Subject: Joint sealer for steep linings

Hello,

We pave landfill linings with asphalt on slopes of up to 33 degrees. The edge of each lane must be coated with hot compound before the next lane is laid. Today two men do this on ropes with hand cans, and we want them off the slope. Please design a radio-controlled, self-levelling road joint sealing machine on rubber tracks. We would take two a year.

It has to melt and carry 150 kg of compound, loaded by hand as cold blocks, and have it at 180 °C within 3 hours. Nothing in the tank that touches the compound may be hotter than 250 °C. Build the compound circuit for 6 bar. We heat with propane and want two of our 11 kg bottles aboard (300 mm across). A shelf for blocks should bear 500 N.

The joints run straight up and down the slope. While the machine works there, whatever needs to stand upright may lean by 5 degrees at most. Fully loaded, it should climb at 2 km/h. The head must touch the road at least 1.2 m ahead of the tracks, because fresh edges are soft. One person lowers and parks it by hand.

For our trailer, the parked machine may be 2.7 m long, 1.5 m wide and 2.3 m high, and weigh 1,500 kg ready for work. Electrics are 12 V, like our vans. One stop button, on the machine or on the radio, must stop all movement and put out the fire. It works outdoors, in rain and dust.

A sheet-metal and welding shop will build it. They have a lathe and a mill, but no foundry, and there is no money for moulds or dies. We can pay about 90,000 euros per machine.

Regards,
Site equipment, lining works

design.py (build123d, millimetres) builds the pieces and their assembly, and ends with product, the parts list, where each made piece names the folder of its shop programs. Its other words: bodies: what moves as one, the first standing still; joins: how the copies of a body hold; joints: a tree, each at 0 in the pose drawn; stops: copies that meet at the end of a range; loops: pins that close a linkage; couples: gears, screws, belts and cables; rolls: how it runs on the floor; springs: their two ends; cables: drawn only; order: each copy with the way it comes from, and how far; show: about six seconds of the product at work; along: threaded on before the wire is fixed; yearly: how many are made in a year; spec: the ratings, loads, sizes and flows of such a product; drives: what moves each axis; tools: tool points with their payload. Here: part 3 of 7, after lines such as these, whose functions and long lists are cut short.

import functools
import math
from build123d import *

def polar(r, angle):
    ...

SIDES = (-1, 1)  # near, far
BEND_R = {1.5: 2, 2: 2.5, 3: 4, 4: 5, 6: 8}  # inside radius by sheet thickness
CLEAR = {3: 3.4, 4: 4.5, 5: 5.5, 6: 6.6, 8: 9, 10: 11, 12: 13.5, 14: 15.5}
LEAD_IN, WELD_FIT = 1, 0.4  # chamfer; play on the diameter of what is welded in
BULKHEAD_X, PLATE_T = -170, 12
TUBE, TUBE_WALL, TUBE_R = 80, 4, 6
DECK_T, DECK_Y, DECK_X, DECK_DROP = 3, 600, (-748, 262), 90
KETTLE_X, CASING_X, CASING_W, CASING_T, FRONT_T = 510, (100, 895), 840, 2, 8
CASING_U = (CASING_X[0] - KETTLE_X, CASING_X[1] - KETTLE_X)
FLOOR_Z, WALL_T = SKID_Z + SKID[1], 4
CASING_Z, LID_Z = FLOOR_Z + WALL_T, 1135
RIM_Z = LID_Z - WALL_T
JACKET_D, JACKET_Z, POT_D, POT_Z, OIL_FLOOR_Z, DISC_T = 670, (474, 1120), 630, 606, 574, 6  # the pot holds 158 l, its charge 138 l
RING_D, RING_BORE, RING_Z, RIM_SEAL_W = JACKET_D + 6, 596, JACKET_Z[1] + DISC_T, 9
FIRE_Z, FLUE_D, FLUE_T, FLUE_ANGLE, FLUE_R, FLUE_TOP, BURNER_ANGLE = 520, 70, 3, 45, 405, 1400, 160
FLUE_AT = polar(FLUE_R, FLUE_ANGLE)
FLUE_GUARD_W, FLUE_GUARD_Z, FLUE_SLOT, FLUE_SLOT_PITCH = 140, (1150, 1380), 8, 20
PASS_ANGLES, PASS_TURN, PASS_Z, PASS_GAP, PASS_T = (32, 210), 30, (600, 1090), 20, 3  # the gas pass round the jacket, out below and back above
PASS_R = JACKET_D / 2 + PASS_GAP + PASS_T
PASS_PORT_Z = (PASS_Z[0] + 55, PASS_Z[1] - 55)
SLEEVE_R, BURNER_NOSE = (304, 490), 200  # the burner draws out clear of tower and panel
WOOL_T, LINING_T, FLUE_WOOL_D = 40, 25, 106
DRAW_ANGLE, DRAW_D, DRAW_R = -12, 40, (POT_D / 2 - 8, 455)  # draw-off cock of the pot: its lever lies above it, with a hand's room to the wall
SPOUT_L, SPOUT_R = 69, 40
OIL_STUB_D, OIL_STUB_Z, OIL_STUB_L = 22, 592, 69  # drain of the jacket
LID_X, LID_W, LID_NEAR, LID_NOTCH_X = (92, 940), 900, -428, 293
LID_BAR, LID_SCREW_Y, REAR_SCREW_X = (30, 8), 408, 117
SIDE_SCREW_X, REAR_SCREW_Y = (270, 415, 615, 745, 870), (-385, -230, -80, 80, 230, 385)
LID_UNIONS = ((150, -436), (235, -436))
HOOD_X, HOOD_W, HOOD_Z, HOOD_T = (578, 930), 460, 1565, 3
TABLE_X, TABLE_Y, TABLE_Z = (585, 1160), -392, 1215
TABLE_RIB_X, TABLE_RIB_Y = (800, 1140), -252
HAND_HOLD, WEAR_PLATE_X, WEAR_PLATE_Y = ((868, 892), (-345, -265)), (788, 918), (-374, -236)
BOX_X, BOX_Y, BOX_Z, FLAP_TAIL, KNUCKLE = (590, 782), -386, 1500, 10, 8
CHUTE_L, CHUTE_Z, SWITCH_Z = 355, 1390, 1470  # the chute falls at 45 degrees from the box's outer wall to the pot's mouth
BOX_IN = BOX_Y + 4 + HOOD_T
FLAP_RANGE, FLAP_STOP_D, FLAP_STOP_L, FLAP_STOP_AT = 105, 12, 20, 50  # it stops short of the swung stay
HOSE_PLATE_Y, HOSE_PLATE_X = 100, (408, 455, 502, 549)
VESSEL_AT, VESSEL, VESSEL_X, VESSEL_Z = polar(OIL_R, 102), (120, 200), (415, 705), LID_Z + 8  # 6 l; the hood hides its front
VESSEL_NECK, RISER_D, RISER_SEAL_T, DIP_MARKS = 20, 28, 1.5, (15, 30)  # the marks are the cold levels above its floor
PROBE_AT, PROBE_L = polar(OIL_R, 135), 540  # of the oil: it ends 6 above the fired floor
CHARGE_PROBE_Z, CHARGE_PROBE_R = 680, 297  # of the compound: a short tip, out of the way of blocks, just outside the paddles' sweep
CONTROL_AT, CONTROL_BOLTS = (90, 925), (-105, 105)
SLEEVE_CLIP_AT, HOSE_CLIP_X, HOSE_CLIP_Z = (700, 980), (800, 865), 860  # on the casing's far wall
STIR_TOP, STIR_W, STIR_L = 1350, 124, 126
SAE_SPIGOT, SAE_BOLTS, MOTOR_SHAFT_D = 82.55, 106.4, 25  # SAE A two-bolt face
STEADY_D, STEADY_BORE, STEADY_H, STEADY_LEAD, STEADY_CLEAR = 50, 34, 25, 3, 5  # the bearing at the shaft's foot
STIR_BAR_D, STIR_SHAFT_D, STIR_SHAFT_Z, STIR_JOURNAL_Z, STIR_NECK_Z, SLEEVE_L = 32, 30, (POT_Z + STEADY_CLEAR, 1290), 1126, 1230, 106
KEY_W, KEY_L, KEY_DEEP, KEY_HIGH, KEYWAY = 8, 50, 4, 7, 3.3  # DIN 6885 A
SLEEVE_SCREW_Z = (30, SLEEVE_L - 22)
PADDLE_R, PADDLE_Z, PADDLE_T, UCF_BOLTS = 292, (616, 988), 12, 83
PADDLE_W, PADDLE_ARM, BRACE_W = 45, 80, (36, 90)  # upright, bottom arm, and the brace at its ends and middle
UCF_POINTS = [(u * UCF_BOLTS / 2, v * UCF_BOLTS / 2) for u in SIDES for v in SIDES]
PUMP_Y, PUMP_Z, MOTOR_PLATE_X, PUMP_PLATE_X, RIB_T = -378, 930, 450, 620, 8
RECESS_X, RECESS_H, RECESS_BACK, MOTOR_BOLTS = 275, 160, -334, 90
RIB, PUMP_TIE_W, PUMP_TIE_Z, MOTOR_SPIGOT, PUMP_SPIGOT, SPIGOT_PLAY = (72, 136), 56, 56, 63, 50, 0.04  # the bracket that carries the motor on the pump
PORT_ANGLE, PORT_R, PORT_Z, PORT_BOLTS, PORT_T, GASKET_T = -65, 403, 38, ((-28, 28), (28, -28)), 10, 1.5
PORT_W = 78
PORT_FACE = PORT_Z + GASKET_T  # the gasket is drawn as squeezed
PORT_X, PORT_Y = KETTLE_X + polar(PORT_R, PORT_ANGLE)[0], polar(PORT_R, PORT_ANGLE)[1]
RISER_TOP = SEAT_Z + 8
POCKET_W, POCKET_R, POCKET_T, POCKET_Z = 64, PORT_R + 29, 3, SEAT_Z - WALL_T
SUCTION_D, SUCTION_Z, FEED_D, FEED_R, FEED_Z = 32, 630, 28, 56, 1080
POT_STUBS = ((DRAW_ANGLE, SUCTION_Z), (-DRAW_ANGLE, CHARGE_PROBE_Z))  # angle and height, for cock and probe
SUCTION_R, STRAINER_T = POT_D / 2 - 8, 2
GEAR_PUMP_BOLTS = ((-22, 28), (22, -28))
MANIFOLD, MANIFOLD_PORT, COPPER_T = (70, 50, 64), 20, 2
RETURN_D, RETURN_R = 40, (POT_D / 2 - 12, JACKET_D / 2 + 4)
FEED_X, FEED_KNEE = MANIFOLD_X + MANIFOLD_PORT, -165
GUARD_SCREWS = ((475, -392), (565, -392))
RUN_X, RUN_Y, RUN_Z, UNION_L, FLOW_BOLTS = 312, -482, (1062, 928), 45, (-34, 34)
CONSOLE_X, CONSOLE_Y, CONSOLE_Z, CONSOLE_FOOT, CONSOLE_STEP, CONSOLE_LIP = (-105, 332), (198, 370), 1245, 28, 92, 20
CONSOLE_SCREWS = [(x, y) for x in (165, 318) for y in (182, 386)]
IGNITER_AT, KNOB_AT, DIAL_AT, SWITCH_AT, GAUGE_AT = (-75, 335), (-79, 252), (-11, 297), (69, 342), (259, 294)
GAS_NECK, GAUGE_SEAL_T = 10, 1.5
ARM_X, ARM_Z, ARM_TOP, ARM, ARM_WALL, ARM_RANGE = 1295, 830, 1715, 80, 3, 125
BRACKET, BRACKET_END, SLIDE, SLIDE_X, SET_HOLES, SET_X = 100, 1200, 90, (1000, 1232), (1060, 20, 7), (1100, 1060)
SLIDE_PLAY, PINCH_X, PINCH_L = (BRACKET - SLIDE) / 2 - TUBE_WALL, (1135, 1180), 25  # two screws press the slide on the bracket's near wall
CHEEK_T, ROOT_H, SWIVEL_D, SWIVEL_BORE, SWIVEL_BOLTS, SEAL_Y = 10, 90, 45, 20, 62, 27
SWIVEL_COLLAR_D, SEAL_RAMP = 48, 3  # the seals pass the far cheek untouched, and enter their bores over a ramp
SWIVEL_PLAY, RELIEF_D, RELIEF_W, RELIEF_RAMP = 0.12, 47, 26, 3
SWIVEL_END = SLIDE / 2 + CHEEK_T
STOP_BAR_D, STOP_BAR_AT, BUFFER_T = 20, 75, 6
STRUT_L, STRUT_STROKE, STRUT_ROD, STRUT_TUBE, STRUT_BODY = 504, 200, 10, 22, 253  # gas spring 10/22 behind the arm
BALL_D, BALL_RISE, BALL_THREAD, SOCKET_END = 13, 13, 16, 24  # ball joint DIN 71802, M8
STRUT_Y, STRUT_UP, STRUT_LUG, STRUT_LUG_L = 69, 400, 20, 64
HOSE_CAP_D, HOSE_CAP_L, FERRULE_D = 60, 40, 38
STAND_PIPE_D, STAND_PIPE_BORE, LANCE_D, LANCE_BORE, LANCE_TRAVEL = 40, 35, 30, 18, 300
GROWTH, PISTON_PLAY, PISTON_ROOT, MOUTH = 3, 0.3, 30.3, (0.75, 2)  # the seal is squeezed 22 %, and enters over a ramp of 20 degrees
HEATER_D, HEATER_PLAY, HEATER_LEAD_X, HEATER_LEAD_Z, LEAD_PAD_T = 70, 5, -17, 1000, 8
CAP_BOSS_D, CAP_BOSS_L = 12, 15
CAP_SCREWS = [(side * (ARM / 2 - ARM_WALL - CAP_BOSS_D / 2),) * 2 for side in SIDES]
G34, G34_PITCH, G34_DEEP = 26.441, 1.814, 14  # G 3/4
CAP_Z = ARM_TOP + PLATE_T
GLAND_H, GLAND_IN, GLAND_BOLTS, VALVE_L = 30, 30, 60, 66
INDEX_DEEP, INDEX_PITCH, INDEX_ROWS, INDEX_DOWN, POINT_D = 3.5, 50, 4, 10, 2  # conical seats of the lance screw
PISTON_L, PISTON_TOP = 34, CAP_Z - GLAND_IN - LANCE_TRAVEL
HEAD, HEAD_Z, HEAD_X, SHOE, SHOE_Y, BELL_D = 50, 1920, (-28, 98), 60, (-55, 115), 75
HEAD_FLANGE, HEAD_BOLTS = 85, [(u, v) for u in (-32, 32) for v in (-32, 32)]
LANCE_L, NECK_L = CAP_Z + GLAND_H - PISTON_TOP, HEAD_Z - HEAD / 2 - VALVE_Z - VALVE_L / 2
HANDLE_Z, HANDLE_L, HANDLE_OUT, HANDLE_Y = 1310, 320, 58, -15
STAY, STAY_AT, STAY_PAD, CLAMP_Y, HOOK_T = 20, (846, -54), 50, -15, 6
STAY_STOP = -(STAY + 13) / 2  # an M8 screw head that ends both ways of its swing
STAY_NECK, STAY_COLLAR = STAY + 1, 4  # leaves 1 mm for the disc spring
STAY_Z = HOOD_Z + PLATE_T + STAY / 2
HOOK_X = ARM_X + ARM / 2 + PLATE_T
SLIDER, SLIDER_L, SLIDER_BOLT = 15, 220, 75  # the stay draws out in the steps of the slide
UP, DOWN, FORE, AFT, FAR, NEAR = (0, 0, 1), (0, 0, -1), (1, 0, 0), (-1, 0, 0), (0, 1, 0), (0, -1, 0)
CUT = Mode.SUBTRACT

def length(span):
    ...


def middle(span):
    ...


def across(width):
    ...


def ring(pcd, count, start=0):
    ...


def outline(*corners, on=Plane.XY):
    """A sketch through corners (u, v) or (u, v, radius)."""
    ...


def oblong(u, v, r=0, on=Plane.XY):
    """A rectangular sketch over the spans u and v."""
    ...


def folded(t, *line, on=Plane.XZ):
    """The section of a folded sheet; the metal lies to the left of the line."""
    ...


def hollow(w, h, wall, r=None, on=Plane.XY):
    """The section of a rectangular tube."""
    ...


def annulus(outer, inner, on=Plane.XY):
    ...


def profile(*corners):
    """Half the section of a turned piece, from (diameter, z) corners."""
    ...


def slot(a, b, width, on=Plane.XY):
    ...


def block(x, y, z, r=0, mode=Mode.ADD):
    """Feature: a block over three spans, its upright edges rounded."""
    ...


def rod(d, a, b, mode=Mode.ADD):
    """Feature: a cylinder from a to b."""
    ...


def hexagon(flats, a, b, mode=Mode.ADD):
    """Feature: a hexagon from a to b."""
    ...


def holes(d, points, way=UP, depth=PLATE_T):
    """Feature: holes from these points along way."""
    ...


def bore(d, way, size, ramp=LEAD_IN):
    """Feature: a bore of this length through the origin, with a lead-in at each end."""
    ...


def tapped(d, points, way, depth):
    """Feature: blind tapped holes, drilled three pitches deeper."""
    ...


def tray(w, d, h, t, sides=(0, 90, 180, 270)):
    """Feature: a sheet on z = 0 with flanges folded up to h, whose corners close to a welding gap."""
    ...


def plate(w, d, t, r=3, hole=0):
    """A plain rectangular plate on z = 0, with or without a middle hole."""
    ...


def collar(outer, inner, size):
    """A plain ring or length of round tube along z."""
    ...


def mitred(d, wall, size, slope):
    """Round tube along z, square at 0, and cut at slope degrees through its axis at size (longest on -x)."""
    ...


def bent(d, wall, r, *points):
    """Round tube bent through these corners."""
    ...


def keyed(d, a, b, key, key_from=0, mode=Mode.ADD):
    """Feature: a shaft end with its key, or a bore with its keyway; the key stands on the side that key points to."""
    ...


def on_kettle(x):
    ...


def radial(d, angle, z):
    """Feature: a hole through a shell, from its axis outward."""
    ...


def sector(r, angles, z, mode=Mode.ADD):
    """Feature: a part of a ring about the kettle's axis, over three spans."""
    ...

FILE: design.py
def make_vessel():
    """Origin on its underside, over the riser."""
    start = on_kettle(VESSEL_X[0]) - VESSEL_AT[0] + WALL_T
    with BuildPart() as vessel:
        extrude(Pos(start, 0, VESSEL[1] / 2) * hollow(*VESSEL, TUBE_WALL, on=Plane.YZ), amount=length(VESSEL_X) - 2 * WALL_T)
        holes(20.5, [(0, 0)], UP, TUBE_WALL)
        holes(25, [(0, 0, VESSEL[1])], DOWN, TUBE_WALL)
    return vessel.part


def make_vessel_end():
    return plate(*VESSEL, WALL_T, TUBE_R)


def make_vessel_foot():
    """Origin on the lid screw that holds it."""
    with BuildPart() as foot:
        block(across(40), (VESSEL_AT[1] - VESSEL[0] / 2 - LID_SCREW_Y, 15), (0, VESSEL_Z - LID_Z), 5)
        holes(CLEAR[6], [(0, 0)])
    return foot.part


def make_vessel_neck():
    return collar(35, 27, VESSEL_NECK)  # M27 x 2, to fill the jacket


def make_breather():
    """Its hood keeps the rain out; the air leaves under the rim. The dipstick has a groove at the least and the most oil."""
    floor = TUBE_WALL - VESSEL[1] - VESSEL_NECK
    marks = [corner for z in DIP_MARKS for corner in ((6, floor + z - 1), (4.5, floor + z), (6, floor + z + 1))]
    with BuildPart() as cap:
        revolve(profile((18, -14), (27, -14), (27, 0), (34, 0), (34, 4), (26, 4), (26, 16), (42, 16), (42, 8), (45, 8), (45, 20, 3), (0, 20),
                        (0, floor + 8), (6, floor + 8), *marks, (6, 16), (18, 16)))
        for side in SIDES:
            holes(5, [(side * 6, 0, 12)], (side, 0, 0), 8)
    return cap.part


def make_oil_probe():
    with BuildPart() as probe:  # control and limiter sensors in one pocket
        revolve(profile((0, -PROBE_L), (8, -PROBE_L), (8, -10), (10, -10), (10, 0), (12, 0), (12, 30), (6, 34), (0, 34)))
        hexagon(14, (0, 0, 0), (0, 0, 10))
    return probe.part


def make_charge_probe():
    tip = CHARGE_PROBE_R - DRAW_R[1]
    with BuildPart() as probe:
        revolve(profile((0, tip), (12, tip, 5), (12, -G34_DEEP), (G34, -G34_DEEP), (G34, 0), (16, 0), (16, 34), (6, 38), (0, 38)))
        hexagon(32, (0, 0, 0), (0, 0, 10))
    return probe.part


def make_flue_stub():
    return mitred(FLUE_D, FLUE_T, FLUE_R - SLEEVE_R[0], 45)


def make_uptake():
    """From the firebox's stub up to the gas pass; it is mitred at both ends."""
    with BuildPart() as tube:
        add(Pos(0, 0, -FLUE_D) * mitred(FLUE_D, FLUE_T, PASS_PORT_Z[0] - FIRE_Z + FLUE_D, 45))
        split(bisect_by=Plane((0, 0, 0), z_dir=(-1, 0, 1)))
    return tube.part


def make_pass_stub():
    return mitred(FLUE_D, FLUE_T, FLUE_R - PASS_R, 45)


def make_flue():
    return mitred(FLUE_D, FLUE_T, FLUE_TOP - PASS_PORT_Z[1], 45)


def make_flue_guard():
    """Origin on the flue's axis; its legs stand on the hood's wall."""
    half, wall, high = FLUE_GUARD_W / 2, HOOD_W / 2 - FLUE_AT[1], length(FLUE_GUARD_Z)
    with BuildPart() as guard:
        extrude(folded(CASING_T, (half, wall), (half, half), (-half, half), (-half, wall), on=Plane.XY), amount=high)
        for face in (Plane.XZ, Plane.YZ):
            for k in range(-2, 3):
                extrude(slot((k * FLUE_SLOT_PITCH, 25), (k * FLUE_SLOT_PITCH, high - 25), FLUE_SLOT, on=face), amount=half, both=True, mode=CUT)
    return guard.part


def make_flue_wool():
    """Lags the flue's elbow under the kettle floor; origin on the elbow, x away from the kettle's axis."""
    half, top = FLUE_WOOL_D / 2, FLOOR_Z - FIRE_Z
    with BuildPart() as wool:
        block((SLEEVE_R[0] - FLUE_R, 0), across(FLUE_WOOL_D), (-half, top))
        rod(FLUE_WOOL_D, (0, 0, -half), (0, 0, top))
        holes(JACKET_D, [(-FLUE_R, 0, -half)], UP, half + top)
        holes(FLUE_D, [(0, 0, -FLUE_D / 2)], UP, half + top)
        block((SLEEVE_R[0] - FLUE_R, 0), across(FLUE_D), (-FLUE_D / 2, top), mode=CUT)
    return wool.part


def make_burner_sleeve():
    with BuildPart() as sleeve:
        extrude(annulus(FLUE_D, FLUE_D - 12), amount=length(SLEEVE_R))
        holes(6, [(0, 0, length(SLEEVE_R) - 25)], FORE, FLUE_D / 2)
    return sleeve.part


def make_burner():
    """z = 0 is the sleeve's mouth; the flame points to -z."""
    with BuildPart() as burner:
        revolve(profile((50, -BURNER_NOSE), (57.6, -BURNER_NOSE), (57.6, 0), (66, 0), (66, 6), (44, 8), (44, 40), (16, 46), (16, 70), (6, 70), (6, 40), (36, 34), (36, -20), (50, -40)))
        hexagon(19, (0, 0, 52), (0, 0, 66))
        rod(64, (0, 28, 42), (0, 64, 42))  # blower
        rod(20, (0, 19, 22), (0, 40, 22))
        rod(8, (27, 0, 6), (27, 0, 40))  # spark and flame electrode
    return burner.part


def make_suction_stub():
    return mitred(SUCTION_D, 3, PORT_R - SUCTION_R, 45)


def make_strainer():  # keeps stones out of the pump, which flushes it when reversed
    with BuildPart() as strainer:
        Cylinder(SUCTION_D / 2, STRAINER_T, align=(Align.CENTER, Align.CENTER, Align.MIN))
        holes(6, [(0, 0), *ring(18, 6)])
    return strainer.part


def make_suction_riser():
    return mitred(SUCTION_D, 3, RISER_TOP - SUCTION_Z, 45)


def make_oil_pocket():
    """One half of an arm of the jacket that holds the suction pipe in hot oil and carries the pump; x points away from the kettle's axis."""
    half, root = POCKET_W / 2, math.sqrt((JACKET_D / 2) ** 2 - (POCKET_W / 2 - POCKET_T) ** 2)
    with BuildPart() as pocket:
        extrude(folded(POCKET_T, (root, -half), (POCKET_R, -half), (POCKET_R, 0), on=Plane.XY), amount=POCKET_Z - CASING_Z)
    return pocket.part

def make_pocket_top():
    with BuildPart() as top:
        block((POT_D / 2, POCKET_R + 2), across(POCKET_W + 4), (0, WALL_T), 6)
        holes(JACKET_D, [(0, 0)])
        holes(SUCTION_D + WELD_FIT, [(PORT_R, 0)])
    return top.part


def port_face(t, passage=22, screw=CLEAR[8]):
    with BuildPart() as flange:
        block(across(PORT_W), across(PORT_W), (0, t), 10)
        holes(passage, [(0, 0)])
        holes(screw, PORT_BOLTS)
    return flange.part


def make_pump_seat():
    return port_face(PLATE_T, SUCTION_D + WELD_FIT, 8)


def make_port_flange():
    return port_face(PORT_T)


def make_port_gasket():
    return port_face(GASKET_T)


def feed_corners():
    """Up from the pump and round the hot jacket, above the charge, so that it runs empty."""
    x, rise = FEED_X - PORT_X, FEED_Z - PUMP_Z - PORT_FACE - PORT_T
    return [(0, 0, 0), (0, 0, rise), (x, FEED_KNEE - PORT_Y, rise), (x, -MANIFOLD[0] / 2 - PORT_Y, rise)]


def make_feed_pipe():
    return bent(FEED_D, 3, FEED_R, *feed_corners())


def make_manifold():
    """Along z from the kettle outward; both ends are faced for copper rings."""
    wide, high, size = MANIFOLD
    with BuildPart() as manifold:
        block(across(wide), across(high), (0, size))
        holes(25, [(0, 0)], UP, size)
        holes(27, [(0, 0)], UP, 14)  # M27 x 2 for the return valve
        holes(27, [(0, 0, size)], DOWN, 18)  # M27 x 2 for the hose
        holes(20, [(-wide / 2, 0, MANIFOLD_PORT)], FORE, wide / 2)
    return manifold.part


def make_return_stub():  # welded through pot and jacket
    return collar(RETURN_D, 28, length(RETURN_R))


def make_pot_stub():
    with BuildPart() as stub:
        extrude(annulus(DRAW_D, 20), amount=length(DRAW_R))
        holes(24.75, [(0, 0, length(DRAW_R))], DOWN, 22)
        holes(G34, [(0, 0, length(DRAW_R))], DOWN, 16)
    return stub.part


def make_pot_spout():
    """Long bend G 3/4 that turns the stream down; z = 0 is the cock's mouth, x points down."""
    return bent(G34, 3, SPOUT_R, (0, 0, -G34_DEEP), (0, 0, SPOUT_L - G34_DEEP), (SPOUT_L, 0, SPOUT_L - G34_DEEP))


def make_oil_stub():
    with BuildPart() as stub:
        extrude(annulus(OIL_STUB_D, 12.5), amount=OIL_STUB_L)
        holes(14, [(0, 0, OIL_STUB_L)], DOWN, 14)  # M14 x 1.5
    return stub.part


def make_return_valve():
    """Screwed in from the pot; its long stud draws the manifold against the return stub."""
    stud_end = -length(RETURN_R) - COPPER_T - 12
    with BuildPart() as valve:
        revolve(profile((16, stud_end), (27, stud_end), (27, 0), (29, 0), (29, 40), (16, 40)))
        hexagon(36, (0, 0, 0), (0, 0, 14))
        holes(16, [(0, 0)], UP, 14)
    return valve.part


def make_hose_elbow():
    """The hose leaves toward -x."""
    with BuildPart() as elbow:
        revolve(profile((0, -15), (27, -15), (27, 0), (30, 0), (30, 50, 6), (0, 50)))
        hexagon(36, (0, 0, 0), (0, 0, 14))
        rod(28, (0, 0, 34), (-30, 0, 34))
        rod(FERRULE_D, (-30, 0, 34), (-60, 0, 34))
        holes(19, [(0, 0, -15)], UP, 58)
        holes(18, [(0, 0, 34)], AFT, 60)
    return elbow.part


def make_hose_thermostat():
    """The heated hose's connection cap, clamped on its ferrule; the sensors of thermostat and cut-out lie under the hose's insulation."""
    return collar(HOSE_CAP_D, FERRULE_D, HOSE_CAP_L)


def make_wool():
    """Cut back where the jacket keeps pump and feed pipe hot."""
    high = lambda z: z - CASING_Z
    wedge = lambda a, b, z: extrude(outline((0, 0), polar(JACKET_D, a), polar(JACKET_D, b), on=Plane.XY.offset(high(z))), amount=JACKET_Z[1] - z, mode=CUT)
    with BuildPart() as wool:
        extrude(annulus(JACKET_D + 2 * WOOL_T, JACKET_D), amount=high(JACKET_Z[1]))
        sector((PASS_R, PASS_R + WOOL_T), (PASS_ANGLES[0] - 7, PASS_ANGLES[1] + 7), (0, high(JACKET_Z[1])))
        rod(FLUE_WOOL_D, (*FLUE_AT, 0), (*FLUE_AT, high(JACKET_Z[1])))
        sector((POT_D / 2, PASS_R), (PASS_ANGLES[0] - 1, PASS_ANGLES[1] + 1), [high(z) for z in PASS_Z], CUT)
        for span in ((CASING_Z, PASS_PORT_Z[0] + FLUE_D / 2), (PASS_PORT_Z[1] - FLUE_D / 2, JACKET_Z[1])):  # uptake, flue
            extrude(slot(polar(JACKET_D / 2, FLUE_ANGLE), FLUE_AT, FLUE_D, on=Plane.XY.offset(high(span[0]))), amount=length(span), mode=CUT)
        wedge(PORT_ANGLE - 8, PORT_ANGLE + 10, CASING_Z)
        wedge(PORT_ANGLE, 10, FEED_Z - 35)
        outside = (-CASING_W / 2, RECESS_BACK)
        block((on_kettle(RECESS_X) - 2, on_kettle(PUMP_PLATE_X)), outside, (high(PUMP_Z) - RECESS_H / 2 - 2, high(PUMP_Z) + RECESS_H / 2 + 2), mode=CUT)
        for angle, z in POT_STUBS:
            radial(DRAW_D, angle, high(z))
        radial(OIL_STUB_D, -DRAW_ANGLE, high(OIL_STUB_Z))
    return wool.part


def make_casing():
    rear, front, half = CASING_U[0], CASING_U[1] - FRONT_T, CASING_W / 2
    high = lambda z: z - CASING_Z
    with BuildPart() as casing:
        extrude(folded(CASING_T, (front, half), (rear, half), (rear, -half), (front, -half), on=Plane.XY), amount=RIM_Z - CASING_Z)
        window = (high(PUMP_Z) - RECESS_H / 2 + CASING_T, high(PUMP_Z) + RECESS_H / 2 - CASING_T)
        extrude(oblong((on_kettle(RECESS_X + CASING_T), on_kettle(TABLE_X[0] - 4)), window, 4, on=Plane.XZ), amount=half, mode=CUT)  # motor and coupling
        holes(CLEAR[6], [(on_kettle(x), half, high(z)) for x, z in (SLEEVE_CLIP_AT, *[(x, HOSE_CLIP_Z) for x in HOSE_CLIP_X])], NEAR, CASING_T)
        holes(CLEAR[6], [(on_kettle(RUN_X + u), -half, high(RUN_Z[0])) for u in FLOW_BOLTS], FAR, CASING_T)
        holes(CLEAR[6], [(rear, CONTROL_AT[0] + v, high(CONTROL_AT[1])) for v in CONTROL_BOLTS], FORE, CASING_T)
    return casing.part


def make_front_wall():
    aside = CASING_U[1] * math.tan(math.radians(DRAW_ANGLE))
    with BuildPart() as wall:
        block(across(CASING_W), (0, RIM_Z - CASING_Z), (0, FRONT_T))
        block(across(MANIFOLD[0] + 4), (FEED_Z - MANIFOLD[1] / 2 - 4 - CASING_Z, RIM_Z), (0, FRONT_T), 4, CUT)  # the manifold drops in
        for angle, z in POT_STUBS:  # the wall goes on over the slanting stubs
            extrude(slot(*[(polar(r, angle)[1], z - CASING_Z) for r in (CASING_U[1], DRAW_R[1])], DRAW_D + 8), amount=FRONT_T, mode=CUT)
        holes(OIL_STUB_D + 8, [(-aside, OIL_STUB_Z - CASING_Z)])
    return wall.part


def make_side_bar():
    with BuildPart() as bar:
        block((CASING_X[0] + CASING_T + LID_BAR[0], CASING_X[1] - FRONT_T), across(LID_BAR[0] - 10), (0, LID_BAR[1]))
        holes(6, [(x, 0) for x in SIDE_SCREW_X])
    return bar.part


def make_rear_bar():
    with BuildPart() as bar:
        block(across(LID_BAR[0]), across(CASING_W - 2 * CASING_T), (0, LID_BAR[1]), 3)
        holes(6, [(0, y) for y in REAR_SCREW_Y])
    return bar.part


def make_motor_rib():
    """Origin on the shaft. Both ribs are faced and bored in line once they are welded to their ties."""
    with BuildPart() as rib:
        block(across(RIB[0]), across(RIB[1]), (0, RIB_T))
        holes(MOTOR_SPIGOT, [(0, 0)])  # H7
        holes(8, [(0, side * MOTOR_BOLTS / 2) for side in SIDES])
    return rib.part


def make_pump_rib():
    """Screwed to the pump and clear of jacket and casing, so that the motor goes with the pump; origin on the shaft."""
    with BuildPart() as rib:
        block(across(RIB[0]), across(RIB[1]), (0, RIB_T))
        holes(PUMP_SPIGOT, [(0, 0)])  # H7
        holes(CLEAR[8], GEAR_PUMP_BOLTS)
    return rib.part


def make_pump_tie():
    return plate(PUMP_PLATE_X - MOTOR_PLATE_X - RIB_T, PUMP_TIE_W, RIB_T, r=0)


def make_recess():
    with BuildPart() as recess:
        tray(MOTOR_PLATE_X - RECESS_X, RECESS_H, RECESS_BACK + CASING_W / 2 - CASING_T, CASING_T, sides=(90, 180, 270))
    return recess.part


def make_pump_motor():
    """Orbital motor along z; z = 0 is its flange, the shaft points to -z."""
    with BuildPart() as motor:
        revolve(profile((16.1, -4), (MOTOR_SPIGOT - SPIGOT_PLAY, -4), (MOTOR_SPIGOT - SPIGOT_PLAY, 0), (70, 0), (70, 44), (66, 44), (66, 48), (70, 48), (70, 84), (66, 84), (66, 88), (70, 88), (70, 106), (62, 112), (0, 112), (0, 60), (16.1, 60)))
        extrude(outline((0, -64, 10), (38, 0, 30), (0, 64, 10), (-38, 0, 30)), amount=10)
        holes(CLEAR[8], [(0, side * MOTOR_BOLTS / 2) for side in SIDES], UP, 10)
        holes(16.1, [(0, 0)], UP, 10)
        holes(32.2, [(0, 0, 19.9)], UP, 30.2)
        for high in (28, 68):
            hexagon(19, (30, 0, high), (46, 0, high))
    return motor.part


def make_pump_motor_shaft():
    with BuildPart() as shaft:
        keyed(16, (0, 0, 59), (0, 0, -45), FAR, 76)
        rod(32, (0, 0, 20), (0, 0, 50))  # spool
    return shaft.part


def make_compound_pump():
    """Gear pump along x from its flange; the ports face up and down. It stands on its seat alone."""
    port = (PORT_X - PUMP_PLATE_X - RIB_T, PORT_Y - PUMP_Y)
    with BuildPart() as pump:
        extrude(oblong((-34, 58), across(2 * PORT_Z), 8, on=Plane.YZ), amount=100)
        rod(PUMP_SPIGOT - SPIGOT_PLAY, (-45, 0, 0), (0, 0, 0))  # gland
        for v in (-24, 24):
            for u in (-18, 42):
                hexagon(13, (100, u, v), (105, u, v))
        holes(20.1, [(-45, 0, 0)], FORE, 125)
        holes(40.2, [(31.9, 0, 0)], FORE, 34.2)
        holes(22, [(*port, -PORT_Z)], UP, 2 * PORT_Z)
        holes(8, [(0, *p) for p in GEAR_PUMP_BOLTS], FORE, 14)
        holes(CLEAR[8], [(port[0] + u, port[1] + v, -PORT_Z) for u, v in PORT_BOLTS], UP, 2 * PORT_Z)
    return pump.part


def make_compound_pump_shaft():
    with BuildPart() as shaft:
        keyed(20, (79, 0, 0), (MOTOR_PLATE_X + 51 - PUMP_PLATE_X - RIB_T, 0, 0), UP, 170)
        rod(40, (32, 0, 0), (66, 0, 0))  # driving gear
    return shaft.part


def make_coupling_guard():
    """z = 0 is the lid's top; the lower lip rests on the casing."""
    wall, out, low = -CASING_W / 2, -CASING_W / 2 - 38, PUMP_Z - RECESS_H / 2 - LID_Z
    with BuildPart() as guard:
        extrude(folded(CASING_T, (wall, low), (out, low), (out, -30), (LID_NEAR - 3, 0), (-372, 0), on=Plane.YZ.offset(MOTOR_PLATE_X + 4)), amount=TABLE_X[0] - MOTOR_PLATE_X - 6)
        holes(CLEAR[4], GUARD_SCREWS)
    return guard.part


def make_run_plate():
    """Ties the two runs of fittings together; origin on the upper one."""
    with BuildPart() as tie:
        block(across(44), (length(RUN_Z) - 40, 25), (0, DECK_T), 5)
        holes(18.5, [(0, 0), (0, length(RUN_Z))])
    return tie.part


def side_screws():
    return [(x, side * LID_SCREW_Y) for side in SIDES for x in SIDE_SCREW_X]


def lid_screws():
    return side_screws() + [(REAR_SCREW_X, y) for y in REAR_SCREW_Y]


def make_lid():
    shift = lambda points: [(on_kettle(x), y) for x, y in points]
    rear, front, notch = (on_kettle(x) for x in (*LID_X, LID_NOTCH_X))
    with BuildPart() as lid:
        extrude(outline((rear, -LID_W / 2 - 4, 8), (notch, -LID_W / 2 - 4, 8), (notch, LID_NEAR), (front, LID_NEAR, 5), (front, LID_W / 2, 8), (rear, LID_W / 2, 8)), amount=WALL_T)
        with BuildSketch():  # the way in for the blocks, under the hood
            Circle(RING_BORE / 2)
            add(oblong((on_kettle(HOOD_X[0]) + 8, POT_D), across(HOOD_W - 24)), mode=Mode.INTERSECT)
        extrude(amount=WALL_T, mode=CUT)
        holes(46, [(0, 0)])  # packing ring
        holes(CLEAR[10], UCF_POINTS)
        holes(FLUE_D + 3, [FLUE_AT])
        holes(RISER_D + 4, [VESSEL_AT])
        holes(23, [PROBE_AT])
        holes(18.5, shift(LID_UNIONS))
        holes(CLEAR[6], shift(lid_screws()))
        holes(4, shift(CONSOLE_SCREWS + list(GUARD_SCREWS)))
    return lid.part


def make_hood_wall():
    rear, front, half = 0, length(HOOD_X), HOOD_W / 2
    with BuildPart() as wall:
        extrude(folded(HOOD_T, (rear + HOOD_T, -half), (front, -half), (front, half), (rear + HOOD_T, half), on=Plane.XY), amount=HOOD_Z - HOOD_T - LID_Z)
        sill = CHUTE_Z - (HOOD_T - half - BOX_IN)  # under the chute
        extrude(oblong((BOX_X[0] + 2.5 - HOOD_X[0], BOX_X[1] - 2.5 - HOOD_X[0]), (sill - LID_Z, BOX_Z - 10 - LID_Z), on=Plane.XZ), amount=half, mode=CUT)
        block((rear, rear + HOOD_T + BEND_R[HOOD_T] + 1), across(HOOD_W), (HOOD_Z - LID_Z - HOOD_T - BEND_R[HOOD_T] - 1, HOOD_Z), mode=CUT)
    return wall.part


def make_hood_top():
    with BuildPart() as top:
        extrude(folded(HOOD_T, (length(HOOD_X), HOOD_Z - LID_Z), (0, HOOD_Z - LID_Z), (0, 0)), amount=HOOD_W / 2, both=True)
    return top.part


def make_table():
    """The shelf for the blocks of compound; z = 0 is the lid's top."""
    top, inner = TABLE_Z - LID_Z, -HOOD_W / 2
    flat = TABLE_Y + WALL_T + BEND_R[WALL_T] + 2
    with BuildPart() as table:
        extrude(folded(WALL_T, (LID_NEAR, 0), (TABLE_Y + WALL_T, 0), (TABLE_Y + WALL_T, top - WALL_T), (inner, top - WALL_T), on=Plane.YZ.offset(TABLE_X[0])), amount=LID_X[1] - TABLE_X[0])
        extrude(outline((LID_X[1], flat), (TABLE_X[1] - 85, flat), (TABLE_X[1], flat + 65), (TABLE_X[1], inner, 4), (LID_X[1], inner), on=Plane.XY.offset(top - WALL_T)), amount=WALL_T)
        block(*HAND_HOLD, (top - WALL_T, top), 4, CUT)
        holes(CLEAR[6], [p for p in side_screws() if p[0] > TABLE_X[0] and p[1] < 0], UP, WALL_T)
    return table.part


def make_wear_plate():
    with BuildPart() as wear:
        block(WEAR_PLATE_X, WEAR_PLATE_Y, (0, WALL_T), 3)
        block(*HAND_HOLD, (0, WALL_T), 4, CUT)
    return wear.part


def make_table_rib():
    top = TABLE_Z - WALL_T - LID_Z
    with BuildPart() as rib:
        extrude(outline((TABLE_RIB_X[0], 0), (LID_X[1], 0), (TABLE_RIB_X[1], top - 12), (TABLE_RIB_X[1], top), (TABLE_RIB_X[0], top)), amount=WALL_T)
    return rib.part


def make_loading_box():
    deep = BOX_IN - HOOD_T + HOOD_W / 2
    with BuildPart() as box:
        extrude(folded(HOOD_T, (0, 0), (0, deep), (length(BOX_X), deep), (length(BOX_X), 0), on=Plane.XY), amount=BOX_Z - TABLE_Z)
    return box.part


def make_chute():
    half, corner = length(BOX_X) / 2 - HOOD_T, 7
    with BuildPart() as chute:
        extrude(outline((corner - half, 0), (half - corner, 0), (half, corner), (half, CHUTE_L), (-half, CHUTE_L), (-half, corner)), amount=HOOD_T)
    return chute.part


def make_flap_stop():
    with BuildPart() as pin:
        Cylinder(FLAP_STOP_D / 2, FLAP_STOP_L, align=(Align.CENTER, Align.CENTER, Align.MIN))
    return pin.part


def make_flap():
    """Origin on its hinge."""
    with BuildPart() as flap:
        block((-length(BOX_X) - KNUCKLE - 20, FLAP_TAIL), across(-BOX_Y - HOOD_W / 2 - 8), (KNUCKLE, KNUCKLE + HOOD_T), 3)
    return flap.part


def make_hinge_knuckles():
    with BuildPart() as fixed:
        rod(8, (0, -65, 0), (0, 65, 0))
        for side in SIDES:
            rod(14, (0, side * 30, 0), (0, side * 65, 0))
            block((-KNUCKLE, 0), sorted((side * 30, side * 65)), (-6, 0))
    return fixed.part


def make_hinge_barrel():
    with BuildPart() as barrel:
        rod(14, (0, -29.7, 0), (0, 29.7, 0))
        block((-3, 3), across(59.4), (0, KNUCKLE))
        holes(8.2, [(0, -30, 0)], FAR, 60)
    return barrel.part


def make_lid_switch():
    with BuildPart() as switch:  # M12 inductive
        revolve(profile((0, 0), (12, 0), (12, 45), (8, 50), (0, 50)))
    return switch.part


def make_switch_tab():
    with BuildPart() as tab:
        block((-26, 0), across(30), (0, DISC_T))
        holes(12, [(-12, 0)])
    return tab.part


def make_hose_plate():
    with BuildPart() as shelf:
        block((HOSE_PLATE_X[0] - 24, HOOD_X[0] + 40), across(48), (0, DISC_T), 4)
        holes(18.5, [(x, 0) for x in HOSE_PLATE_X])
    return shelf.part


def make_burner_control():
    with BuildPart() as control:
        block(across(180), across(140), (0, 60), 6)
        block(across(236), across(30), (0, 5), 6)
        holes(CLEAR[6], [(u, 0) for u in CONTROL_BOLTS], UP, 5)
    return control.part


# ---------------------------------------------------------------- agitator

def make_stirrer_cheek():
    return plate(STIR_L, STIR_TOP - PLATE_T - LID_Z, DISC_T, r=0)


def make_stirrer_top():
    with BuildPart() as top:
        block(across(STIR_L), across(STIR_W + 2 * DISC_T + 8), (0, PLATE_T), 3)
        holes(SAE_SPIGOT + 0.35, [(0, 0)])
        holes(12, [(0, side * SAE_BOLTS / 2) for side in SIDES])
    return top.part


def make_stirrer_motor():
    with BuildPart() as motor:
        revolve(profile((MOTOR_SHAFT_D + 0.1, -6), (SAE_SPIGOT, -6), (SAE_SPIGOT, 0), (80, 0), (80, 80), (96, 84), (96, 100), (92, 100), (92, 104), (96, 104), (96, 140), (92, 140), (92, 144), (96, 144), (96, 158), (86, 164), (0, 164), (0, 90), (MOTOR_SHAFT_D + 0.1, 90)))
        extrude(outline((0, -80, 14), (58, 0, 42), (0, 80, 14), (-58, 0, 42)), amount=14)
        block((-50, -20), across(64), (22, 84), 4)
        for side in SIDES:
            hexagon(24, (-50, side * 16, 54 + side * 12), (-76, side * 16, 54 + side * 12))
        for point in ring(70, 6):
            hexagon(11, (*point, 160), (*point, 169))
        hexagon(14, (0, 0, 164), (0, 0, 170))  # drain plug
        holes(CLEAR[12], [(0, side * SAE_BOLTS / 2) for side in SIDES], UP, 14)
        holes(MOTOR_SHAFT_D + 0.1, [(0, 0)], UP, 20)
    return motor.part


def make_stirrer_motor_shaft():
    with BuildPart() as shaft:
        rod(MOTOR_SHAFT_D - 0.02, (0, 0, -55), (0, 0, 89))
        block((0, MOTOR_SHAFT_D / 2 + KEY_HIGH - KEY_DEEP), across(KEY_W), (-53, -13))
    return shaft.part


def make_stirrer_sleeve():
    with BuildPart() as sleeve:
        extrude(annulus(50, MOTOR_SHAFT_D), amount=SLEEVE_L)
        block((0, MOTOR_SHAFT_D / 2 + KEYWAY), across(KEY_W), (0, SLEEVE_L), mode=CUT)
        holes(8, [(0, 0, z) for z in SLEEVE_SCREW_Z], AFT, 25)
    return sleeve.part


def make_stirrer_shaft():
    size, neck, journal = length(STIR_SHAFT_Z), STIR_NECK_Z - STIR_SHAFT_Z[0], STIR_JOURNAL_Z - STIR_SHAFT_Z[0]
    with BuildPart() as shaft:
        revolve(profile((0, 0), (STIR_BAR_D - 2 * STEADY_LEAD, 0), (STIR_BAR_D, STEADY_LEAD), (STIR_BAR_D, journal - 2), (STIR_SHAFT_D, journal), (STIR_SHAFT_D, neck - LEAD_IN), (STIR_SHAFT_D - 2 * LEAD_IN, neck),
                        (MOTOR_SHAFT_D - 0.02, neck), (MOTOR_SHAFT_D - 0.02, size - LEAD_IN), (MOTOR_SHAFT_D - 2, size), (0, size)))
        key = (neck + size) / 2
        extrude(slot((0, key - (KEY_L - KEY_W) / 2), (0, key + (KEY_L - KEY_W) / 2), KEY_W, on=Plane.YZ.offset(MOTOR_SHAFT_D / 2 - KEY_DEEP)), amount=KEY_HIGH, mode=CUT)
    return shaft.part


def make_paddle():
    root, high, inner = STIR_BAR_D / 2, length(PADDLE_Z), PADDLE_R - PADDLE_W
    notch_r, notch_h = STEADY_D / 2 + STEADY_CLEAR, POT_Z + STEADY_H + STEADY_CLEAR - PADDLE_Z[0]
    with BuildPart() as paddle:
        extrude(outline((root, notch_h), (notch_r, notch_h, STEADY_CLEAR), (notch_r, 0), (PADDLE_R, 0, 15), (PADDLE_R, high), (inner, high), (inner, PADDLE_ARM, 20), (70, PADDLE_ARM, 20), (70, 200, 15), (170, 230, 10), (170, 275, 10), (root, 260)), amount=PADDLE_T / 2, both=True)
    return paddle.part


def make_paddle_brace():
    """Lies edge-on to the load, and drives the tops of both uprights from the shaft."""
    end, waist = (w / 2 for w in BRACE_W)
    with BuildPart() as brace:
        extrude(outline((-PADDLE_R, -end, 6), (0, -waist, 100), (PADDLE_R, -end, 6), (PADDLE_R, end, 6), (0, waist, 100), (-PADDLE_R, end, 6)), amount=PADDLE_T)
        holes(STIR_BAR_D + WELD_FIT, [(0, 0)])
    return brace.part


def make_steady_bearing():
    """Stands on the pot's floor, wetted by the compound, and holds the shaft's foot when a block jams one paddle."""
    with BuildPart() as steady:
        revolve(profile((STEADY_BORE, 0), (STEADY_D, 0), (STEADY_D, STEADY_H), (STEADY_BORE + 2 * STEADY_LEAD, STEADY_H), (STEADY_BORE, STEADY_H - STEADY_LEAD)))
    return steady.part


def make_flange_bearing():
    """UCF206 with its insert's outer ring."""
    with BuildPart() as housing:
        block(across(108), across(108), (0, 14), 12)
        revolve(profile((0, 14), (79, 14), (73, 31), (0, 31)))
        holes(39.8, [(0, 0)], UP, 31)
        holes(60, [(0, 0)], UP, 8.5)
        holes(60, [(0, 0, 27.5)], UP, 4)
        holes(12, UCF_POINTS, UP, 14)
    return housing.part


def make_flange_bearing_ring():
    with BuildPart() as inner:
        extrude(annulus(39.7, STIR_SHAFT_D, on=Plane.XY.offset(2.1)), amount=38.1)
        holes(6, [(0, 0, 35.5)], AFT, 20)
    return inner.part


def make_bearing_pad():  # takes the bearing's screws, so that no nut hangs over the pot
    with BuildPart() as pad:
        block(across(UCF_BOLTS + 27), across(UCF_BOLTS + 27), (0, PLATE_T), 8)
        holes(46, [(0, 0)])
        holes(10, UCF_POINTS)
    return pad.part


def make_packing():
    """Throttle ring that keeps fumes from the bearing; the pot has no pressure."""
    with BuildPart() as packing:
        revolve(profile((STIR_SHAFT_D + 0.3, -WALL_T), (44.6, -WALL_T), (45.6, 0.5 - WALL_T), (45.6, 0), (58, 0), (58, 8.5), (42, 8.5), (42, 1.5), (STIR_SHAFT_D + 0.3, 1.5)))
    return packing.part


# ---------------------------------------------------------------- console

def make_console():
    """z = 0 is the lid's top. Both walls run on as lips under the overhang."""
    (rear, front), (near, far), top = CONSOLE_X, CONSOLE_Y, CONSOLE_Z - LID_Z
    with BuildPart() as console:
        extrude(folded(CASING_T, (near - CONSOLE_FOOT, 0), (near + CASING_T, 0), (near + CASING_T, top - CASING_T), (far - CASING_T, top - CASING_T), (far - CASING_T, 0), (far + CONSOLE_FOOT, 0), on=Plane.YZ.offset(rear)), amount=length(CONSOLE_X))
        extrude(outline((rear, top), (rear, top - CONSOLE_LIP, 4), (CONSOLE_STEP, top - CONSOLE_LIP, 4), (CONSOLE_STEP, 0), (front, 0), (front, top), on=Plane.XZ), amount=-far - CONSOLE_FOOT, mode=Mode.INTERSECT)
        holes(CLEAR[4], CONSOLE_SCREWS, UP, CASING_T)
        holes(16.5, [(*p, top) for p in (IGNITER_AT, KNOB_AT, DIAL_AT, SWITCH_AT)], DOWN, CASING_T)
        holes(24.5, [(*GAUGE_AT, top)], DOWN, CASING_T)
        holes(CLEAR[8] + 4, [(REAR_SCREW_X, 385)], UP, CASING_T)
    return console.part


def panel_part(*top):
    """A control with an M16 x 1 neck, whose flange seats on z = 0."""
    with BuildPart() as control:
        revolve(profile((0, -40), (14, -40), (14, -14), (16, -14), (16, 0), *top))
    return control.part


def make_igniter():
    return panel_part((28, 0), (28, 5), (18, 7), (18, 22), (0, 24))


def make_thermostat_knob():
    return panel_part((40, 0), (40, 4), (33, 6), (30, 26, 3), (0, 26))


def make_thermometer():
    return panel_part((42, 0), (42, 14), (38, 16), (35, 13), (0, 13))


def make_switch():
    return panel_part((24, 0), (24, 8), (12, 10), (8, 34, 2), (0, 34))


def make_lamp():
    return panel_part((30, 0), (30, 6), (26, 6), (26, 20, 8), (0, 20))


def make_gas_valve():
    """Solenoid valve, held under the console's top by a nut on its neck; the gauge seals on the neck's face."""
    with BuildPart() as valve:
        block(across(70), across(36), (-36, 0), 4)
        rod(34, (0, 0, -36), (0, 0, -80))
        hexagon(19, (-48, 0, -20), (48, 0, -20))
        rod(24, (0, 0, 0), (0, 0, GAS_NECK))
        holes(18, [(0, 0, GAS_NECK)], DOWN, 12)
    return valve.part


# ---------------------------------------------------------------- arm

def set_holes():
    first, pitch, count = SET_HOLES
    return [first + k * pitch for k in range(count)]


def make_bracket():
    with BuildPart() as bracket:
        extrude(hollow(BRACKET, BRACKET, TUBE_WALL, on=Plane.YZ), amount=BRACKET_END - CASING_X[1])
        holes(CLEAR[10], [(x - CASING_X[1], -SLIDE_PLAY, BRACKET / 2) for x in set_holes()], DOWN, BRACKET)
        holes(12, [(x - CASING_X[1], BRACKET / 2, 0) for x in PINCH_X], NEAR, TUBE_WALL)
    return bracket.part


def make_pinch_pad():
    with BuildPart() as pad:
        block(across(length(PINCH_X) + 30), across(40), (0, PLATE_T), 3)
        holes(10, [(x - middle(PINCH_X), 0) for x in PINCH_X])
    return pad.part


def make_bracket_gusset():
    with BuildPart() as gusset:
        extrude(outline((0, -12), (12, 0), (190, 0), (190, -15), (15, -190), (0, -190)), amount=DISC_T / 2, both=True)
    return gusset.part


def make_slide():
    with BuildPart() as slide:
        extrude(hollow(SLIDE, SLIDE, TUBE_WALL, on=Plane.YZ), amount=length(SLIDE_X))
        holes(CLEAR[10], [(x - SLIDE_X[0], 0, SLIDE / 2) for x in SET_X], DOWN, SLIDE)
    return slide.part


def stop_bars():
    """Centres of the bars that the arm meets upright and lowered, from its pivot."""
    bare, turn = (ARM + STOP_BAR_D) / 2, math.radians(ARM_RANGE)
    out = bare + BUFFER_T
    return [(-bare, STOP_BAR_AT), (out * math.cos(turn) + STOP_BAR_AT * math.sin(turn), STOP_BAR_AT * math.cos(turn) - out * math.sin(turn))]


def cheek_plate(hole):
    """Feature: a side of the arm's fork."""
    rear = BRACKET_END + 3 - ARM_X
    extrude(outline((rear, -38, 5), (-40, -50, 20), (8, -114, 15), (62, -112, 20), (52, 40, 40), (-40, 102, 20), (-78, 95, 15), (rear, 38, 5)), amount=CHEEK_T)
    holes(hole + 0.3, [(0, 0)])
    holes(STOP_BAR_D + 0.3, stop_bars())


def make_cheek():
    with BuildPart() as cheek:
        cheek_plate(SWIVEL_D)
    return cheek.part


def make_far_cheek():
    with BuildPart() as cheek:
        cheek_plate(SWIVEL_COLLAR_D)
        holes(6, ring(SWIVEL_BOLTS, 2))
    return cheek.part


def make_stop_bar():
    with BuildPart() as bar:
        Cylinder(STOP_BAR_D / 2, SLIDE + 2 * CHEEK_T)
    return bar.part


def make_buffer_bar():
    """The lower stop; its far end carries the gas spring."""
    with BuildPart() as bar:
        rod(STOP_BAR_D, (0, 0, -SWIVEL_END), (0, 0, STRUT_Y))
        tapped(8, [(0, 0, STRUT_Y)], DOWN, BALL_THREAD + 2)
    return bar.part


def make_arm_buffer():
    """Slit along +x, away from the arm."""
    with BuildPart() as sleeve:
        extrude(annulus(STOP_BAR_D + 2 * BUFFER_T, STOP_BAR_D), amount=ARM / 2, both=True)
        block((0, STOP_BAR_D), across(0.5), across(ARM), mode=CUT)
    return sleeve.part


def make_strut_lug():
    with BuildPart() as lug:
        block(across(STRUT_LUG), across(STRUT_LUG), (-STRUT_LUG_L, 0))
        tapped(8, [(0, 0)], DOWN, BALL_THREAD + 2)
    return lug.part


def make_ball_stud():
    """Origin in the ball."""
    with BuildPart() as ball:
        Sphere(BALL_D / 2)
        rod(7, (0, 0, -BALL_RISE), (0, 0, 0))
        hexagon(11, (0, 0, -BALL_RISE), (0, 0, 4.5 - BALL_RISE))
        rod(8, (0, 0, -BALL_RISE - BALL_THREAD), (0, 0, -BALL_RISE))
    return ball.part


def ball_socket():
    """Feature: a socket on a ball at the origin, its shank along x."""
    revolve(profile((0, -4), (20, -4), (20, 9, 2), (0, 9)))
    rod(BALL_D, (8, 0, 0), (SOCKET_END, 0, 0))
    Sphere(BALL_D / 2 + 0.1, mode=CUT)


def make_strut_tube():
    """The gas spring carries 100 of the arm's 112 N m, and its oil brakes the way down."""
    with BuildPart() as tube:
        rod(STRUT_TUBE, (SOCKET_END, 0, 0), (SOCKET_END + STRUT_BODY, 0, 0))
        fillet(tube.edges().filter_by(GeomType.CIRCLE), 3)
        holes(STRUT_ROD + 0.2, [(SOCKET_END + STRUT_BODY, 0, 0)], AFT, STRUT_BODY - 6)
        ball_socket()
    return tube.part


def make_strut_rod():
    with BuildPart() as ram:
        rod(STRUT_ROD, (SOCKET_END, 0, 0), (STRUT_L - STRUT_STROKE - SOCKET_END - 8, 0, 0))
        ball_socket()
    return ram.part


def make_swivel_pin():
    """Hollow pivot that feeds the arm; origin in the middle of the fork, head at +z."""
    half, d = SWIVEL_END, SWIVEL_D - SWIVEL_PLAY
    groove = lambda z, width, root: [(d, z - width / 2), (root, z - width / 2), (root, z + width / 2), (d, z + width / 2)]
    with BuildPart() as pin:
        revolve(profile((SWIVEL_BORE, -half - 2), (d - 4, -half - 2), (d, 1 - half), *groove(-SEAL_Y, 4.15, 40), *groove(0, 24, 36), *groove(SEAL_Y, 4.15, 40),
                        (d, SLIDE / 2), (SWIVEL_COLLAR_D - 1, SLIDE / 2), (SWIVEL_COLLAR_D, SLIDE / 2 + 0.5), (SWIVEL_COLLAR_D, half), (75, half), (75, half + PLATE_T), (SWIVEL_BORE, half + PLATE_T)))
        holes(25, [(0, 0, half + PLATE_T)], DOWN, 26)
        holes(27, [(0, 0, half + PLATE_T)], DOWN, 18)  # M27 x 2 for the hose
        holes(24.75, [(0, 0, -half - 2)], UP, 22)
        holes(G34, [(0, 0, -half - 2)], UP, 16)  # G 3/4 for the drain
        holes(16, [(0, -SWIVEL_D, 0)], FAR, 2 * SWIVEL_D)
        holes(CLEAR[6], [(*p, half) for p in ring(SWIVEL_BOLTS, 2)])
    return pin.part

def make_arm_root():
    with BuildPart() as root:
        block(across(ARM), across(ROOT_H), across(SLIDE - 1))
        bore(SWIVEL_D, UP, SLIDE - 1, SEAL_RAMP)
        ramp = RELIEF_W / 2 + RELIEF_RAMP  # the seal slides in clear of the port's edge
        revolve(profile((0, -ramp), (SWIVEL_D, -ramp), (RELIEF_D, -RELIEF_W / 2), (RELIEF_D, RELIEF_W / 2), (SWIVEL_D, ramp), (0, ramp)), mode=CUT)
        holes(22, [(0, 0, 0)], FAR, ROOT_H / 2)
    return root.part


def make_arm_tube():
    with BuildPart() as tube:
        extrude(hollow(ARM, ARM, ARM_WALL), amount=ARM_TOP - ARM_Z - ROOT_H / 2)
        holes(12, [(ARM / 2, CLAMP_Y, STAY_Z - ARM_Z - ROOT_H / 2)], AFT, ARM_WALL)
        holes(22, [(HEATER_LEAD_X, ARM / 2, HEATER_LEAD_Z - ARM_Z - ROOT_H / 2)], NEAR, ARM_WALL)  # the heater's lead
    return tube.part


def make_stand_pipe():
    """Smooth-bore cylinder tube (EN 10305-2, bore H9, Ra 0.8), welded to the root only, and free to grow in the cap."""
    size = CAP_Z - GROWTH - ARM_Z - ROOT_H / 2
    with BuildPart() as pipe:
        revolve(profile((STAND_PIPE_BORE, 0), (STAND_PIPE_D, 0), (STAND_PIPE_D, size), (STAND_PIPE_BORE + 2 * MOUTH[0], size), (STAND_PIPE_BORE, size - MOUTH[1])))
    return pipe.part


def make_pipe_heater():
    """Slides in from the top after welding and paint; its lead is drawn down the tube's corner and out through the gland."""
    return collar(HEATER_D, STAND_PIPE_D + 1, ARM_TOP - HEATER_PLAY - ARM_Z - ROOT_H / 2)


def make_lead_pad():
    return plate(36, 36, LEAD_PAD_T, hole=20)  # M20 x 1.5


def make_cap_boss():  # welded in a corner of the tube, clear of the heater
    return collar(CAP_BOSS_D, 6, CAP_BOSS_L)


def make_arm_cap():
    with BuildPart() as cap:
        block(across(ARM), across(ARM), (0, PLATE_T), 1.5 * ARM_WALL)
        holes(STAND_PIPE_D + 0.3, [(0, 0)])
        holes(6, ring(GLAND_BOLTS, 2, 45))
        holes(CLEAR[6], CAP_SCREWS)
    return cap.part


def make_lance_gland():
    with BuildPart() as gland:
        revolve(profile((LANCE_D + 0.3, -GLAND_IN), (STAND_PIPE_BORE - 1.4, -GLAND_IN), (STAND_PIPE_BORE - 0.4, 0.5 - GLAND_IN), (STAND_PIPE_BORE - 0.4, 0), (75, 0), (75, 8), (48, 8), (48, GLAND_H - 1), (46, GLAND_H), (LANCE_D + 0.3, GLAND_H)))
        holes(CLEAR[6], ring(GLAND_BOLTS, 2, 45), UP, 8)
        holes(8, [(0, 0, GLAND_H - INDEX_DOWN)], AFT, 25)
    return gland.part


def index_heights():
    return [LANCE_L - INDEX_DOWN - travel for travel in range(0, LANCE_TRAVEL + 1, INDEX_PITCH)]


def make_lance():
    """z = 0 is its lower shoulder; G 3/4 at both ends."""
    end = lambda z, way: [(LANCE_D, z), (G34 - 2.6, z), (G34 - 2.6, z + way * 3.15), (G34, z + way * 3.15), (G34, z + way * (G34_DEEP - 1.2)), (G34 - 2.4, z + way * G34_DEEP), (LANCE_BORE, z + way * G34_DEEP)]
    with BuildPart() as lance:
        revolve(profile(*reversed(end(0, -1)), *end(LANCE_L, 1)))
        for u, v in ring(2, INDEX_ROWS):  # the lance screw's point draws itself into these, and holds against the compound's pressure
            apex = LANCE_D / 2 - INDEX_DEEP
            with Locations(*[Plane((u * apex, v * apex, z), x_dir=UP, z_dir=(u, v, 0)) for z in index_heights()]):
                Cone(0, INDEX_DEEP + 1, INDEX_DEEP + 1, align=(Align.CENTER, Align.CENTER, Align.MIN), mode=CUT)
    return lance.part


def make_lance_piston():
    """z = 0 is its top."""
    d, groove = STAND_PIPE_BORE - PISTON_PLAY, 9 - PISTON_L
    with BuildPart() as piston:
        revolve(profile((LANCE_BORE, -PISTON_L), (d - 2, -PISTON_L), (d, 1 - PISTON_L), (d, groove - 4.15), (PISTON_ROOT, groove - 4.15), (PISTON_ROOT, groove), (d, groove), (d, 0), (LANCE_BORE, 0)))
        holes(24.75, [(0, 0)], DOWN, 20)
        holes(G34, [(0, 0)], DOWN, 16)
    return piston.part


def make_valve_body(male):
    """Ball valve G 3/4 along z with its stem along x; male: a male end at +z in place of the socket."""
    with BuildPart() as body:
        rod(44, (0, 0, -16), (0, 0, 16))
        for side in SIDES:
            hexagon(36, (0, 0, side * 15), (0, 0, side * VALVE_L / 2))
        rod(18, (0, 0, 0), (36, 0, 0))
        if male:
            rod(G34, (0, 0, VALVE_L / 2), (0, 0, VALVE_L / 2 + G34_DEEP))
        for side in SIDES[:2 - male]:
            holes(G34, [(0, 0, side * VALVE_L / 2)], (0, 0, -side), G34_DEEP + 1)
        holes(LANCE_BORE, [(0, 0, -VALVE_L)], UP, 2 * VALVE_L)
        Sphere(15.1, mode=CUT)
        holes(10.2, [(0, 0, 0)], FORE, 40)
    return body.part


def make_valve_lever():
    """Ball, stem and lever, drawn shut: the lever points to -y."""
    with BuildPart() as lever:
        Sphere(15)
        rod(10, (0, 0, 0), (46, 0, 0))
        holes(LANCE_BORE, [(0, -20, 0)], FAR, 40)
        hexagon(14, (41, 0, 0), (48, 0, 0))
        extrude(outline((37, 12), (37, -28), (59, -58), (59, -160), (63, -160), (63, -56), (41, -26), (41, 12), on=Plane.XY.offset(-9)), amount=18)
    return lever.part


def make_valve_grip():
    with BuildPart() as grip:
        extrude(oblong((56, 66), across(24), 4, on=Plane.XZ.offset(80)), amount=88)
        block((59, 63), (-160, -80), across(17.92), mode=CUT)  # pushed over the 18 mm lever
    return grip.part


def make_head_neck():
    with BuildPart() as neck:
        revolve(profile((LANCE_BORE, -G34_DEEP), (G34 - 2.4, -G34_DEEP), (G34, 1.2 - G34_DEEP), (G34, -3.15), (G34 - 2.6, -3.15), (G34 - 2.6, 0), (40, 0), (40, NECK_L), (LANCE_BORE, NECK_L)))
    return neck.part


def make_head_tube():
    with BuildPart() as tube:
        extrude(hollow(HEAD, HEAD, ARM_WALL, on=Plane.YZ.offset(HEAD_X[0])), amount=length(HEAD_X))
        holes(LANCE_BORE, [(0, 0, -HEAD / 2)], UP, ARM_WALL)
    return tube.part


def make_head_cap():
    return plate(HEAD, HEAD, ARM_WALL, 1.5 * ARM_WALL)


def head_face(t):
    with BuildPart() as flange:
        block(across(HEAD_FLANGE), across(HEAD_FLANGE), (0, t), 12)
        holes(12, [(0, 0)])
        holes(CLEAR[6], HEAD_BOLTS)
    return flange.part


def make_head_flange():
    return head_face(DISC_T)


def make_head_gasket():
    return head_face(GASKET_T)


def make_outlet_bell():
    """The head's only outlet. It is drawn backward over the joint on its bevelled rim."""
    with BuildPart() as bell:
        revolve(profile((12, 0), (45, 0), (45, 10), (BELL_D, 18), (BELL_D, 32), (BELL_D - 6, 41), (BELL_D - 22, 46), (45, 46), (45, 26), (12, 26)))
    return bell.part


def make_shoe():
    """Carries no compound; with the lance turned half round, its back irons the bead."""
    with BuildPart() as shoe:
        extrude(hollow(SHOE, SHOE, ARM_WALL, on=Plane.XZ.offset(-SHOE_Y[1] + ARM_WALL)), amount=length(SHOE_Y) - 2 * ARM_WALL)
        holes(4, [(0, middle((HEAD / 2, SHOE_Y[1])), -SHOE / 2)], UP, ARM_WALL)  # vent for welding
    return shoe.part


def make_shoe_cap():
    return plate(SHOE, SHOE, ARM_WALL, 1.5 * ARM_WALL)


def make_handle():
    with BuildPart() as handle:
        extrude(folded(6, (0, -HANDLE_L / 2), (HANDLE_OUT, -HANDLE_L / 2), (HANDLE_OUT, HANDLE_L / 2), (0, HANDLE_L / 2)), amount=15, both=True)
    return handle.part


def make_stay_pad():
    with BuildPart() as pad:
        block(across(STAY_PAD), across(STAY_PAD), (0, PLATE_T), 3)
        holes(8, [(0, 0), (STAY_STOP, STAY_STOP)])
    return pad.part


def make_clamp_pad():
    return plate(40, 40, PLATE_T, hole=10)


def make_stay():
    with BuildPart() as stay:  # origin on its pivot
        extrude(hollow(STAY, STAY, 2, on=Plane.YZ.offset(-22)), amount=HOOK_X - HOOK_T - STAY_AT[0] + 22)
        holes(12, [(0, 0, -STAY)], UP, 2 * STAY)
        holes(CLEAR[6], [(HOOK_X - SLIDER_BOLT - STAY_AT[0], 0, -STAY)], UP, 2 * STAY)
    return stay.part


def make_stay_slider():
    with BuildPart() as slider:  # origin on the hook
        block((-SLIDER_L, 0), across(SLIDER), across(SLIDER))
        holes(CLEAR[6], [(SET_HOLES[0] - x - SLIDER_BOLT, 0, -SLIDER) for x in set_holes()], UP, 2 * SLIDER)
    return slider.part


def make_stay_hook():
    """Origin on the clamp's stud; the slot opens to +u."""
    root = STAY_AT[1] - CLAMP_Y - STAY / 2 - 4
    with BuildPart() as hook:
        block((root, 14), across(40), (0, HOOK_T), 4)
        extrude(slot((0, 0), (30, 0), 11), amount=HOOK_T, mode=CUT)
    return hook.part


def make_stay_bush():
    with BuildPart() as bush:
        revolve(profile((8.5, 0), (11.2, 0), (11.8, 0.3), (11.8, STAY_NECK), (26, STAY_NECK), (26, STAY_NECK + STAY_COLLAR), (8.5, STAY_NECK + STAY_COLLAR)))
    return bush.part
